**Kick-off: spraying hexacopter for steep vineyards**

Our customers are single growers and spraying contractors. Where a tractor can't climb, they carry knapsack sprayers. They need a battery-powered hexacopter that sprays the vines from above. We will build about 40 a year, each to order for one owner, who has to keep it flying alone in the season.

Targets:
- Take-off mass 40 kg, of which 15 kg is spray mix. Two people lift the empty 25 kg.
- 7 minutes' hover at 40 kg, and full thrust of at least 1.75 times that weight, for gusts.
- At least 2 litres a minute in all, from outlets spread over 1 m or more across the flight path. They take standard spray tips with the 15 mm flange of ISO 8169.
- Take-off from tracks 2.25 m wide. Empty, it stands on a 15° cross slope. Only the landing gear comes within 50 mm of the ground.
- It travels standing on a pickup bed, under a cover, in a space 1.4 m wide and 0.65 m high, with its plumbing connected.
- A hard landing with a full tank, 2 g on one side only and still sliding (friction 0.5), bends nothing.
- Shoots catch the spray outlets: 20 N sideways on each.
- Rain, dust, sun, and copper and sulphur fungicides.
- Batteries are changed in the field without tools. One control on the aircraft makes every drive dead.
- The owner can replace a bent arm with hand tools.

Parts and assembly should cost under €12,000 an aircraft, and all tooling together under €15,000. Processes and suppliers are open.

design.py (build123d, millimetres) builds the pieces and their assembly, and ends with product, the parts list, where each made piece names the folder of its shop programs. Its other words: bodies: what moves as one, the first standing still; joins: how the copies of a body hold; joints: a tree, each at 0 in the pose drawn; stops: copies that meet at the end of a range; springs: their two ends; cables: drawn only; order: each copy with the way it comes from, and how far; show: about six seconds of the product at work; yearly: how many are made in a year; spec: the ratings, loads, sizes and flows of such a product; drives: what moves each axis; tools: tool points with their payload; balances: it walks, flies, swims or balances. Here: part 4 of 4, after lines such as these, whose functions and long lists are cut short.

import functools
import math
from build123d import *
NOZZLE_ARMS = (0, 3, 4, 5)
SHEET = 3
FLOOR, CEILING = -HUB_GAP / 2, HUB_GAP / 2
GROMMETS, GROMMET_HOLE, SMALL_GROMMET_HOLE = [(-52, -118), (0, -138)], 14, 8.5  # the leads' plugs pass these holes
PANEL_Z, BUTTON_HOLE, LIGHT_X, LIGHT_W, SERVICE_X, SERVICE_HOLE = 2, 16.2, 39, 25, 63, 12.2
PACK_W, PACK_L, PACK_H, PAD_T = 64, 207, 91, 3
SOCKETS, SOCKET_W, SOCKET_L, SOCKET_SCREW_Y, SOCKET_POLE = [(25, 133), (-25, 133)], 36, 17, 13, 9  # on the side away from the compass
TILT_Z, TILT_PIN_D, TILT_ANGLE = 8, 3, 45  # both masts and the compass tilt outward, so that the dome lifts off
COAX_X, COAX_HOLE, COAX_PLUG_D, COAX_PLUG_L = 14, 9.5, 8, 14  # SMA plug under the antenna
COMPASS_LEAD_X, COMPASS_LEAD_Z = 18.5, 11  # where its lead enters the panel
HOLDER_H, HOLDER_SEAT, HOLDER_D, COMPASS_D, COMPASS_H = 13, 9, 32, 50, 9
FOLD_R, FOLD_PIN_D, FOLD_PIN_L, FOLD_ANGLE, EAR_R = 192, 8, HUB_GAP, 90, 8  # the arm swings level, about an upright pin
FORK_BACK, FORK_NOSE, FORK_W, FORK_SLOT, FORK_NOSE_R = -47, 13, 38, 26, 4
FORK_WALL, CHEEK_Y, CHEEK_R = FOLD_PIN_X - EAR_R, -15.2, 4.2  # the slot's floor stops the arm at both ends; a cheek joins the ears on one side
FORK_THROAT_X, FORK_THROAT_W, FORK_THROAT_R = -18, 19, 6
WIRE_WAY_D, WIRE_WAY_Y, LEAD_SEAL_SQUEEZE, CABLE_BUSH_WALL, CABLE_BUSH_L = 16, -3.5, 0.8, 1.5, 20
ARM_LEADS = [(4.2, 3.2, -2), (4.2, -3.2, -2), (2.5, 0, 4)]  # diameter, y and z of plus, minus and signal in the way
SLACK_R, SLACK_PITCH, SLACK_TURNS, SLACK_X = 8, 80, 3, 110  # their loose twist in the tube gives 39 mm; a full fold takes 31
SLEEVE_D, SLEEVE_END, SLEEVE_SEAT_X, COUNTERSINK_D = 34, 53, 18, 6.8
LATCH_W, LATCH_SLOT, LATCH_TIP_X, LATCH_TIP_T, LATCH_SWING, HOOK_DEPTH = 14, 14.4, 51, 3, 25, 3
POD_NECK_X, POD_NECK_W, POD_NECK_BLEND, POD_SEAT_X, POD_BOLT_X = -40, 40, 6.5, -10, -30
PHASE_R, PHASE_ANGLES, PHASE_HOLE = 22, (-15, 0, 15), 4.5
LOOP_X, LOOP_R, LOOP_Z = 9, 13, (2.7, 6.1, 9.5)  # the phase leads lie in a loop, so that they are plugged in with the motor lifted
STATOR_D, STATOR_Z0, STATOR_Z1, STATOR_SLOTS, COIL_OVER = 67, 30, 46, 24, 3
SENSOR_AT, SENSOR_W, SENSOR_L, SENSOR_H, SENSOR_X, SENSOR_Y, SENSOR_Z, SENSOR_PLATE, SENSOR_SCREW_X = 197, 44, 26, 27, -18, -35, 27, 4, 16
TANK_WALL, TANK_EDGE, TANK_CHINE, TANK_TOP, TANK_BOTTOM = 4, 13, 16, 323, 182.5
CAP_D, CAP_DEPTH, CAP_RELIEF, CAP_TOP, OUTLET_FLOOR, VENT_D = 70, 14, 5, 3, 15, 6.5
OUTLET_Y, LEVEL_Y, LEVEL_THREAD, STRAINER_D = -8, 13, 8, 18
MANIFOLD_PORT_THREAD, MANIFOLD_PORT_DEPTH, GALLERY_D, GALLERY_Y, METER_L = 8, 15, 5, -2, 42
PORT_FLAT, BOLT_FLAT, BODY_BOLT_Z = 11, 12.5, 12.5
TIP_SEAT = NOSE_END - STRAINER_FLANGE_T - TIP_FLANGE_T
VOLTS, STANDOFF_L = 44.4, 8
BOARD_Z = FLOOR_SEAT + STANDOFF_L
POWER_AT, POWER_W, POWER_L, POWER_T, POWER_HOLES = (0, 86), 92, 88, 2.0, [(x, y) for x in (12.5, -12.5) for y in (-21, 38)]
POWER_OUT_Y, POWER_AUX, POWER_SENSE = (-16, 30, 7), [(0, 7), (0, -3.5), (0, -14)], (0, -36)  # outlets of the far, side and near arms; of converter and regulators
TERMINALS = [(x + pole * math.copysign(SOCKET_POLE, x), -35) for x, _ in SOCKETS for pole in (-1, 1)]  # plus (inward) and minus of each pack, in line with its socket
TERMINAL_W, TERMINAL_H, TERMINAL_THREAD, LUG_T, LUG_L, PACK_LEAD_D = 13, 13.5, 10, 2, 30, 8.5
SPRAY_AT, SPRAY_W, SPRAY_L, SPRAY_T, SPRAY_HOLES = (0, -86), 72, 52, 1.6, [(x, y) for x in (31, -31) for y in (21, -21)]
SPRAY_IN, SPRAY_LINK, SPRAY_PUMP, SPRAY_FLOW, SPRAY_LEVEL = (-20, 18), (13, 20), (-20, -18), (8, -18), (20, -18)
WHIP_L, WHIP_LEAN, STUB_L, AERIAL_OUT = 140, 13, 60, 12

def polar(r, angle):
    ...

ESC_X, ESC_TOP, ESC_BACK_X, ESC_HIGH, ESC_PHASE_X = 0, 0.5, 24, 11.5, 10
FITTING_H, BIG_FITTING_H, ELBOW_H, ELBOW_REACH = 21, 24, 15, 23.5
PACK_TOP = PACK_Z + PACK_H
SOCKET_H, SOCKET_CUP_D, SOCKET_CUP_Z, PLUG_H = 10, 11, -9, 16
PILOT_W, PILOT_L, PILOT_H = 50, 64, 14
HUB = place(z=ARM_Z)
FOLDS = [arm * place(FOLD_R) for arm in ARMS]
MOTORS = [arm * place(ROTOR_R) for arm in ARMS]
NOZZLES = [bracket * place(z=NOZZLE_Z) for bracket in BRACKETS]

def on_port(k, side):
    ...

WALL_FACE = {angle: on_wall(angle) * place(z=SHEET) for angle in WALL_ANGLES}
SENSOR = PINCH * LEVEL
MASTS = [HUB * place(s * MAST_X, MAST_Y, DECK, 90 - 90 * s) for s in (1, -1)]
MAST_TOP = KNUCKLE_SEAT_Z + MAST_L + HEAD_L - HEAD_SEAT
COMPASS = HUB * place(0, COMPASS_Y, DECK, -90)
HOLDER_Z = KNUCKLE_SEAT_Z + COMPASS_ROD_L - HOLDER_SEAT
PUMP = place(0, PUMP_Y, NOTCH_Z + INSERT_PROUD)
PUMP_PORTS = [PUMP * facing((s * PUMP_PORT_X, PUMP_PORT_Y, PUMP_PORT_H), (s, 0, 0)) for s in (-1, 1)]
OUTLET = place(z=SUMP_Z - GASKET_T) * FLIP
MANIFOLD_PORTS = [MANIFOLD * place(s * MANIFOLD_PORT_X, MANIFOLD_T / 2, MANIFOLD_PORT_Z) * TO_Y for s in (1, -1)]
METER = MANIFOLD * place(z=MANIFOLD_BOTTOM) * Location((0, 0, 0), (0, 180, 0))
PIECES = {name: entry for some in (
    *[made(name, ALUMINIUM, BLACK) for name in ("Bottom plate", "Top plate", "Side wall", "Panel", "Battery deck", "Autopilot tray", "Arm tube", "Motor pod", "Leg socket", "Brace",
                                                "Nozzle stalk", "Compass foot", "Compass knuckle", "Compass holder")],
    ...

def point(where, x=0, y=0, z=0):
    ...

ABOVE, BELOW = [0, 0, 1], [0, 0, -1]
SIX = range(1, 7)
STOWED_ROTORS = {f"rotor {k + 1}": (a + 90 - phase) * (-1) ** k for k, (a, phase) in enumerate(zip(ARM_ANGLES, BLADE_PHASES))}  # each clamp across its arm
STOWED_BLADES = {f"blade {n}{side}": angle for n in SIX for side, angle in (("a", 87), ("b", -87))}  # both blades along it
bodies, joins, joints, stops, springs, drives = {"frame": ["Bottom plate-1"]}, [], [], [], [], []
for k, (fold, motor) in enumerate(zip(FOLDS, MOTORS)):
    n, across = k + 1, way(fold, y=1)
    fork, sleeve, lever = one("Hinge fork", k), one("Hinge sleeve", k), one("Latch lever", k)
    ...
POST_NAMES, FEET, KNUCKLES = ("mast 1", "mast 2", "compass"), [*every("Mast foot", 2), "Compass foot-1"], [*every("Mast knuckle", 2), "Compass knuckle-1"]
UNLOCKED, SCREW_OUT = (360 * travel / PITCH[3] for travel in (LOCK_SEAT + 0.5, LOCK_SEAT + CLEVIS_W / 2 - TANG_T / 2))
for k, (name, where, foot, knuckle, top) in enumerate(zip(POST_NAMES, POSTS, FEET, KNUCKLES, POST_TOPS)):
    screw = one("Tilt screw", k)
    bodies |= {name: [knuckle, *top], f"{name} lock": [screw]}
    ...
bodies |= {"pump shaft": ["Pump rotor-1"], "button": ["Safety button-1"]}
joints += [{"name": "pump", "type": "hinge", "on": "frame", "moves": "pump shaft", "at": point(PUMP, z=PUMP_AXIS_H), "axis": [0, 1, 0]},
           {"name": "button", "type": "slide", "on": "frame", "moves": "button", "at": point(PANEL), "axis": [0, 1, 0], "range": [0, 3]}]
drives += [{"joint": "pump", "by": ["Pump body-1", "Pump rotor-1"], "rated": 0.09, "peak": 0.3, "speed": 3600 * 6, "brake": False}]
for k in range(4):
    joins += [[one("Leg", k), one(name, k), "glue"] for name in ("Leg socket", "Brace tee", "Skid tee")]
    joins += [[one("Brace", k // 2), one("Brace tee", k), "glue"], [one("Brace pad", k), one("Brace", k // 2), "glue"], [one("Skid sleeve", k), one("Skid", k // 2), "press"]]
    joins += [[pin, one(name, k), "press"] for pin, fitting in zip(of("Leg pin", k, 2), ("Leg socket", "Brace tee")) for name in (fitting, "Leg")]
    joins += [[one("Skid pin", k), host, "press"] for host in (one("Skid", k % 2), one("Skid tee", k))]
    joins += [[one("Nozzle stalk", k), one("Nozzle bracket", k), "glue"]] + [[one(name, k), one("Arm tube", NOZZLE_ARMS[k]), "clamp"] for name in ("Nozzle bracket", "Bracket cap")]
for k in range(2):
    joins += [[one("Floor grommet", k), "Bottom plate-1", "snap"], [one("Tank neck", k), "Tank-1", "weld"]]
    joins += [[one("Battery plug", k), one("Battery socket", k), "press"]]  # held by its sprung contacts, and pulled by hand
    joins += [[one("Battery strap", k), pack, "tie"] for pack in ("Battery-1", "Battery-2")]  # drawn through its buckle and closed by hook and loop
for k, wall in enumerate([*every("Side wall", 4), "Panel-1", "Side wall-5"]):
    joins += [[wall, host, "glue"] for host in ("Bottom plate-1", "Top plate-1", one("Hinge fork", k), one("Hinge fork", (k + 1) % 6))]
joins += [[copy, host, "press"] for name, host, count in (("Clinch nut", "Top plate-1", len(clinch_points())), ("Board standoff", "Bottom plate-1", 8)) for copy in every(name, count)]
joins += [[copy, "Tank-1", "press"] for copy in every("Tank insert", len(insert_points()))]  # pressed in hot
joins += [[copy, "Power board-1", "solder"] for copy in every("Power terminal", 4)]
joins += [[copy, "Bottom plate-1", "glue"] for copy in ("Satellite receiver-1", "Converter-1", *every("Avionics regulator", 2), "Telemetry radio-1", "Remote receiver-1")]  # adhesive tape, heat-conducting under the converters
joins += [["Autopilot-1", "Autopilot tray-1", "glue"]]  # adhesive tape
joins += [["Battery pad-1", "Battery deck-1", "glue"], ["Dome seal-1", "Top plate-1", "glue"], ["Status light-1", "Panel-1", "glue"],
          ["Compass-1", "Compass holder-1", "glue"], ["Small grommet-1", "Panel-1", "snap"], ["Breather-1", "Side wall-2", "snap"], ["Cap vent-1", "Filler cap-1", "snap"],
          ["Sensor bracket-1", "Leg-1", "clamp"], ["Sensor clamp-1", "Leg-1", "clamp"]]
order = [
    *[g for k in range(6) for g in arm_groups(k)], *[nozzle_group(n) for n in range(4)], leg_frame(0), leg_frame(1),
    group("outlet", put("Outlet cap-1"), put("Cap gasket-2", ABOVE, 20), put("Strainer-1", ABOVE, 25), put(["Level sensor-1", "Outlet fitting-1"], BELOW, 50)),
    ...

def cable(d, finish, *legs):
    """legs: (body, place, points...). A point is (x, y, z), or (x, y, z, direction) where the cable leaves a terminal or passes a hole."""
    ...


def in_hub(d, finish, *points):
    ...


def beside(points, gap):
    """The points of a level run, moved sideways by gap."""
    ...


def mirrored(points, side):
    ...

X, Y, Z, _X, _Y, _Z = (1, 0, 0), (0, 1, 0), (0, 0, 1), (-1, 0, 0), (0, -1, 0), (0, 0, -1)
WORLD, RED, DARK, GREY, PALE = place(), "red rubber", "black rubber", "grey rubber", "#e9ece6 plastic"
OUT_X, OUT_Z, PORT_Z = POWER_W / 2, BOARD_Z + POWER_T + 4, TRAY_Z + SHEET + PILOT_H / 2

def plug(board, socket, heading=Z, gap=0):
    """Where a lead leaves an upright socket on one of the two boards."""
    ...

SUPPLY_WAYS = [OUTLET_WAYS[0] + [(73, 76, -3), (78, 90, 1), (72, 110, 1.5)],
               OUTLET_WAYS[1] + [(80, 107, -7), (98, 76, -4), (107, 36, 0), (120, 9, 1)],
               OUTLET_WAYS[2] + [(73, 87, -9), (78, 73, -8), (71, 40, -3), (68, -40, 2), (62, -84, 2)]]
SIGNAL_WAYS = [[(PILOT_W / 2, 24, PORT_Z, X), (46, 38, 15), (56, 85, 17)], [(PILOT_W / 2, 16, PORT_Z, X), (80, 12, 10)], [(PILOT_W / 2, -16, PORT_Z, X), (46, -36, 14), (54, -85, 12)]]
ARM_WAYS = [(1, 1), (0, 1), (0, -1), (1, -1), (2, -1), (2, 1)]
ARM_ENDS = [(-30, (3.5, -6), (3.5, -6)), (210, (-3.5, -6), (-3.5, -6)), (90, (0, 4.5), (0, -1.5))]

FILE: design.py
def arm_lead(k, lead, finish, start):
    """Held in the fork's seal, free in the tongue's bush, loosely twisted in the tube, and past the pod's bolt to the speed controller."""
    (d, y, z), (phase, at_bolt, at_end), arm = ARM_LEADS[lead], ARM_ENDS[lead], f"arm {k + 1}"
    y += WIRE_WAY_Y
    twist = [(SLACK_X + SLACK_PITCH * turn / 360, *polar(SLACK_R, phase + turn)) for turn in range(0, 360 * SLACK_TURNS + 1, 90)]
    return cable(d, finish, ("frame", HUB, *start), ("frame", FOLDS[k], (FORK_BACK + 10, y, z, X), (FORK_THROAT_X, y, z, X), (FORK_WALL, y, z, X)),
                 (arm, FOLDS[k], (SLEEVE_SEAT_X, y, z, X), *twist), (arm, MOTORS[k], (POD_BOLT_X, *at_bolt, X), (ESC_X, *at_end, X)))


def phase_lead(k, angle, z):
    """Down through the motor's base, and three quarters round to its socket on the speed controller."""
    x, y = polar(PHASE_R, angle)
    first = 72 + 1.6 * angle
    loop = [(LOOP_X + dx, dy, z, (-dy, dx, 0)) for dx, dy in (polar(LOOP_R, a) for a in (first, 140, 205, 270))]
    return cable(3.2, DARK, (f"arm {k + 1}", MOTORS[k], (x, y, STATOR_Z0 - COIL_OVER, _Z), (x, y, z + 13, _Z), *loop, (ESC_PHASE_X + 1, -LOOP_R, z, X)))


def nozzle_end(n, side, leaving):
    return f"arm {NOZZLE_ARMS[n] + 1}", NOZZLES[n], (0, side * (PORT_FLAT + FITTING_H), 0, (0, side if leaving else -side, 0))


def elbow_end(n, side):
    return f"arm {NOZZLE_ARMS[n] + 1}", NOZZLES[n], (-ELBOW_REACH, side * (PORT_FLAT + ELBOW_H), 0, X)


def antenna_lead(k, side):
    """Down the outside of the mast, with a bight at its foot, to the socket in the wall."""
    return cable(2.8, "#b98a5e plastic", (POST_NAMES[k], MASTS[k], (COAX_X, 0, MAST_TOP + SHEET - COAX_PLUG_L, _Z), (9, 0, 95), (10, 4 * side, 55)),
                 ("frame", HUB, *mirrored([(180, 94, 38), (182, 104, 15)], side)), ("frame", WALL_FACE[90 - 60 * side], (0, 0, AERIAL_OUT, _Z)))


def pigtail(angle, *inside):
    return cable(2.8, DARK, ("frame", WALL_FACE[angle], (0, 0, -9, _Z)), ("frame", HUB, *inside))


# Rails and what hangs on them:
#   44.4 V, 160 A in loaded hover, 450 A for seconds: two 12S packs in parallel. Each carries half, 225 A at most, through its own 250 A plug,
#     a pair of 16 mm2 leads that run side by side, and two 250 A terminals on the power board. Ten seconds of 450 A warm the board by 25 K.
#     The packs' own protection guards this rail; it has no fuse, which could stop a rotor in flight.
#     Rotor motors 1 to 6, 27 A in hover and 75 A at peak: one 80 A speed controller each, fed from its XT90 (45 A, 90 A peak) on the power board by 4 mm2 leads through hinge and tube;
#     three phase leads to the windings. The leads end in bullet plugs at the controller, which pass the hinge. The controllers take their signal from the autopilot, sense the rotor by back-EMF and brake electrically.
#   12 V, 15 A: converter, behind a 6.3 A fuse on the power board, for the pump alone. It feeds the spray board, whose MOSFET switches the pump (4 A, 13 A on starting) and whose 6.3 A fuse clears a jam;
#     flow meter and level sensor go to the spray board's inputs.
#   5 V, 4 A, twice: two regulators, each behind its own 2 A fuse, to the autopilot's two supply inputs. It feeds satellite receiver, telemetry radio, remote receiver, compass, height sensor, status light and service socket.
#   Stop: each pole of the safety switch on the panel closes the enable loop of one pack, through the signal pins of its plug. With the button out both packs switch off, and every drive is dead whatever the autopilot does.
#     The motor cut on the remote blocks the autopilot's six motor signals and the pump's.
# Each lead to a module, sensor or switch has several cores, its return among them, and is drawn as one; ties and braided sleeves are left out
cables = []
for k, (route, side) in enumerate(ARM_WAYS):
    supply = mirrored(SUPPLY_WAYS[route], side)
    cables += [arm_lead(k, 0, RED, beside(supply, 3.2)), arm_lead(k, 1, DARK, beside(supply, -3.2)), arm_lead(k, 2, GREY, mirrored(SIGNAL_WAYS[route], side))]
    cables += [phase_lead(k, angle, z) for angle, z in zip(PHASE_ANGLES, LOOP_Z)]
for side, (x, y) in zip((1, -1), SOCKETS):
    cables += [in_hub(d, finish, (x + pole * SOCKET_POLE, PACK_L / 2, PACK_TOP - 40, Y), (x + pole * SOCKET_POLE, y, CEILING + SOCKET_H + PLUG_H, _Z)) for d, pole, finish in ((PACK_LEAD_D, -side, RED), (PACK_LEAD_D, side, DARK), (2.5, 0, GREY))]
    cables += [in_hub(PACK_LEAD_D, finish, (x + pole * SOCKET_POLE, y - SOCKET_CUP_D / 2, CEILING + SOCKET_CUP_Z, _Y), (x + pole * SOCKET_POLE, POWER_AT[1] + TERMINALS[0][1] + LUG_L, BOARD_Z + POWER_T + TERMINAL_H + PACK_LEAD_D / 2, _Y))
               for pole, finish in ((-side, RED), (side, DARK))]
    cables += [in_hub(2.5, GREY, *mirrored([(3, -147, PANEL_Z, Y), (3, -100, 15), (6, -40, 18), (14, 40, 18), (SOCKETS[0][0], 92, 17), (SOCKETS[0][0], y - 2.5, CEILING + SOCKET_CUP_Z, Y)], side))]  # safety switch to the pack's enable pins
for side, outlet in zip((1, -1), POWER_AUX[1:]):  # power board to regulator, and regulator to autopilot, two cores each
    cables += [in_hub(3, RED, *mirrored([plug(POWER_AT, outlet), (14, POWER_AT[1] + outlet[1] - 3, 13), (40, 62, 11), (48, 30, 0), (48, -6, -12), (50, -35, -15.5, _Y)], side)),
               in_hub(3, RED, *mirrored([(45, -44, -15.5, _X), (24, -50, -13), (11, -50, -2), (8, -PILOT_L / 2, PORT_Z, Y)], side))]
cables += [
    in_hub(3.5, RED, plug(POWER_AT, POWER_AUX[0]), (-15, 90, 11), (-44, 74, 10), (-56, 44, 0), (-54, 21, -9), (-65, 10, -12, _X)),  # power board to converter, two cores
    in_hub(4, RED, (-65, -10, -12, X), (-53, -22, -8), (-50, -50, 2), (-34, -66, 10), plug(SPRAY_AT, SPRAY_IN, _Z)),  # 12 V to the spray board, two cores
    in_hub(2.5, GREY, plug(POWER_AT, POWER_SENSE), (0, 46, 3), (0, PILOT_L / 2, PORT_Z, _Y)),  # battery voltage
    in_hub(3, GREY, (66, 0, -13.5, _X), (46, 0, 3), (PILOT_W / 2, 0, PORT_Z, _X)),  # satellite receiver
    in_hub(2.5, GREY, (-56, -76, -15, X), (-40, -66, -4), (-20, -48, 4), (-16, -PILOT_L / 2, PORT_Z, Y)),  # telemetry radio
    in_hub(2.5, GREY, (56, -76, -15, _X), (40, -66, -4), (20, -48, 4), (16, -PILOT_L / 2, PORT_Z, Y)),  # remote receiver
    in_hub(2.5, GREY, plug(SPRAY_AT, SPRAY_LINK), (6, -56, 7), (0, -PILOT_L / 2, PORT_Z, Y)),  # spray board
    cable(2, DARK, ("frame", HUB, (-96, -76, -15, _X), (-118, -72, -8)), ("frame", WALL_FACE[210], (0, 0, -9, Z))),
    cable(2, DARK, ("frame", HUB, (96, -76, -15, X), (118, -72, -8)), ("frame", WALL_FACE[330], (0, 0, -9, Z))),
    antenna_lead(0, 1), pigtail(30, (120, 66, -9), (114, 42, -13), (114, 22, -13.5, _Y)),
    antenna_lead(1, -1), pigtail(150, (-112, 70, 8), (-84, 62, 10), (-55, 44, 10), (0, 38, 12), (55, 42, 10), (96, 38, -4), (104, 22, -13.5, _Y)),
    in_hub(2.5, GREY, (LIGHT_X - 4, -164, PANEL_Z, Y), (33, -130, 3), (34, -70, 8), (37, -36, 7), (PILOT_W / 2, -24, PORT_Z, _X)),  # status light
    in_hub(2.5, GREY, (SERVICE_X - 2, -161, PANEL_Z - 2, Y), (53, -151, -3), (40, -143, -6), (39, -110, 2), (43, -44, 5), (40, -18, 3), (PILOT_W / 2, -8, PORT_Z, _X)),  # service socket
    cable(2.5, DARK, ("compass", COMPASS, (17, -5, HOLDER_Z + HOLDER_H, _Z), (11, 6, 55)),
          ("frame", HUB, (22, -190, CEILING + 4), (COMPASS_LEAD_X, -176, COMPASS_LEAD_Z, Y), (COMPASS_LEAD_X, -167, COMPASS_LEAD_Z, Y), (16, -140, 15), (-10, -108, 17), (-36, -44, 16), (-38, -20, 11), (-PILOT_W / 2, -8, PORT_Z, X))),  # compass
    *[cable(3, finish, ("frame", HUB, plug(SPRAY_AT, SPRAY_PUMP, Z, gap), (-38 + gap, -112 - gap, 6), (GROMMETS[0][0] + gap, GROMMETS[0][1], -12, _Z), (GROMMETS[0][0] + gap, GROMMETS[0][1], -28, _Z)),
            ("frame", PUMP, (-46 + gap, 70, 31), (-36 + gap, 44 + gap, 25), (-20, 36 + gap, 22, X))) for gap, finish in ((1.7, RED), (-1.7, DARK))],  # pump
    cable(3, DARK, ("frame", HUB, (-PILOT_W / 2, -24, PORT_Z, _X), (-37, -38, 8), (-26, -84, 16), (-14, -126, 4), (-1.4, -139.6, -18, _Z)),
          ("frame", WORLD, (20, -146, 330), (62, -148, 323), (100, -132, 312), (132, -124, 274), (150, -124, 222)),
          ("frame", SENSOR, (SENSOR_X + SENSOR_W / 2 + 9, SENSOR_Y + 4, SENSOR_Z + 8), (SENSOR_X + SENSOR_W / 2, SENSOR_Y, SENSOR_Z - 16, _X))),  # height sensor
    cable(2.5, DARK, ("frame", HUB, plug(SPRAY_AT, SPRAY_FLOW), (4, -120, 1), (-0.8, -136.2, -18, _Z)),
          ("frame", WORLD, (-18, -131, 331), (-75, -130, 328), (-104, -121, 305), (-131, -118, 225), (-128, -118, 180), (-95, -112, 169), (-40, -100, 158)), ("frame", METER, (10, 20, 15), (0, 12, 17, _Y))),  # flow meter
    cable(2.5, DARK, ("frame", HUB, plug(SPRAY_AT, SPRAY_LEVEL), (14, -124, 2), (1.9, -138.2, -18, _Z)),
          ("frame", WORLD, (-18, -135, 331), (-75, -134, 328), (-105, -124, 305), (-132, -121, 225), (-129, -121, 178), (-100, -95, 167), (-50, -20, 146), (-18, 8, 120)),
          ("frame", OUTLET, (0, -LEVEL_Y, OUTLET_FLOOR + 12, _Z))),  # level sensor

    cable(10, PALE, ("frame", OUTLET, (0, -OUTLET_Y, OUTLET_FLOOR + BIG_FITTING_H, Z)), ("frame", WORLD, (-30, OUTLET_Y, 89, _X), (-90, -120, 118), (-123, -168, 150), (-142, -215, 198), (-140, -247, 240),
          (-113, -262, 280), (-76, -260, 303)), ("frame", PUMP_PORTS[0], (0, 0, BIG_FITTING_H, _Z))),  # suction hose
    cable(10, PALE, ("frame", PUMP_PORTS[1], (0, 0, BIG_FITTING_H, Z)), ("frame", WORLD, (76, -260, 302), (118, -262, 275), (145, -252, 235), (151, -234, 190), (138, -206, 132), (100, -171, 85), (56, -140, 70), (17, -116, 78)),
          ("frame", METER, (0, 0, METER_L, _Z))),  # pressure hose
    cable(8, PALE, ("frame", MANIFOLD_PORTS[0], (0, 0, FITTING_H, Z)), ("frame", WORLD, (40, -44, 161, (8, 1, 0)), (162, -30, 163)),
          ("arm 1", WORLD, (273, -10, 132), (326, 0, 119), (372, 10, 120), (456, 20, 140), (524, 26, 160)), elbow_end(0, 1)),
    cable(8, PALE, ("frame", MANIFOLD_PORTS[1], (0, 0, FITTING_H, Z)), ("frame", WORLD, (-44, -42, 153, (-8, 1, -2)), (-112, -35, 138), (-188, -25, 122)),
          ("arm 4", WORLD, (-294, -5, 108), (-355, 5, 115), (-446, 20, 150), (-537, 26, 167)), elbow_end(1, -1)),
    cable(8, DARK, nozzle_end(1, 1, True), ("arm 4", WORLD, (-648, -110, 172), (-668, -190, 166), (-642, -270, 165)), ("arm 5", WORLD, (-518, -395, 190), (-428, -460, 182)), nozzle_end(2, -1, False)),
    cable(8, DARK, nozzle_end(2, 1, True), ("arm 5", WORLD, (-180, -600, 139), (-80, -615, 112)), ("arm 6", WORLD, (91, -615, 112), (177, -600, 136)), nozzle_end(3, -1, False)),
    cable(8, DARK, nozzle_end(3, 1, True), ("arm 6", WORLD, (412, -470, 174), (472, -420, 171), (558, -320, 177)), ("arm 1", WORLD, (653, -160, 186), (638, -90, 180)), nozzle_end(0, -1, False))]

# From the tank through the strainer to the suction hose; through meter and manifold to the two feed hoses; through a nozzle to its tip and on to the next.
flows = [{"of": "water", "bar": 0, "in": [0, 0, TANK_BOTTOM + 40], "out": point(OUTLET, 0, -OUTLET_Y, OUTLET_FLOOR + BIG_FITTING_H - 2), "bore": 2},
         *[{"of": "water", "bar": 4, "in": point(METER, z=METER_L - 2), "out": point(port, z=FITTING_H - 2), "bore": 4} for port in MANIFOLD_PORTS],
         {"of": "water", "bar": 4, "in": point(on_port(2, 1), z=FITTING_H - 2), "out": point(NOZZLES[2], z=TIP_SEAT - 4), "bore": 3}]

show = [
    {"move": {"button": 3}, "seconds": 0.2},
    {"move": {**{rotor: 2160 + angle for rotor, angle in STOWED_ROTORS.items()}, "pump": 2160}, "seconds": 3.2, "steady": True},
    {"move": {"button": 0, **{f"latch {n}": LATCH_SWING for n in SIX}, **STOWED_BLADES, **{f"{name} lock": UNLOCKED for name in POST_NAMES}}, "seconds": 0.6},
    {"move": {**{f"fold {n}": FOLD_ANGLE for n in SIX}, **{f"{name} tilt": TILT_ANGLE for name in POST_NAMES}}, "seconds": 1},
    {"move": {**{f"fold {n}": 0 for n in SIX}, **{f"{name} tilt": 0 for name in POST_NAMES}}, "seconds": 1},
    {"move": {**{f"latch {n}": 0 for n in SIX}, **{blade: 0 for blade in STOWED_BLADES}, **{f"{name} lock": 0 for name in POST_NAMES}}, "seconds": 0.5}]

product = {
    "name": "Crop-spraying hexacopter drone",
    "yearly": 40,
    "pieces": PIECES,
    "bodies": bodies,
    "joins": joins,
    "joints": joints,
    "stops": stops,
    "springs": springs,
    "drives": drives,
    "tools": [{"on": "Tank-1", "at": [0, 0, TANK_TOP], "payload_kg": 15}],
    "balances": True,
    "cables": cables,
    "order": order,
    "show": show,
    "spec": {"grams": 25000, "volts": VOLTS, "watts": 7000, "run_hours": 0.12, "use": "outdoor, wet", "rpm": 4470, "flows": flows,
             "loads": [{"on": "Motor stator-1", "newtons": 130, "way": ABOVE}, {"on": "Tank-1", "newtons": 300, "way": BELOW}]},  # full thrust of a rotor; the liquid at 2 g
}
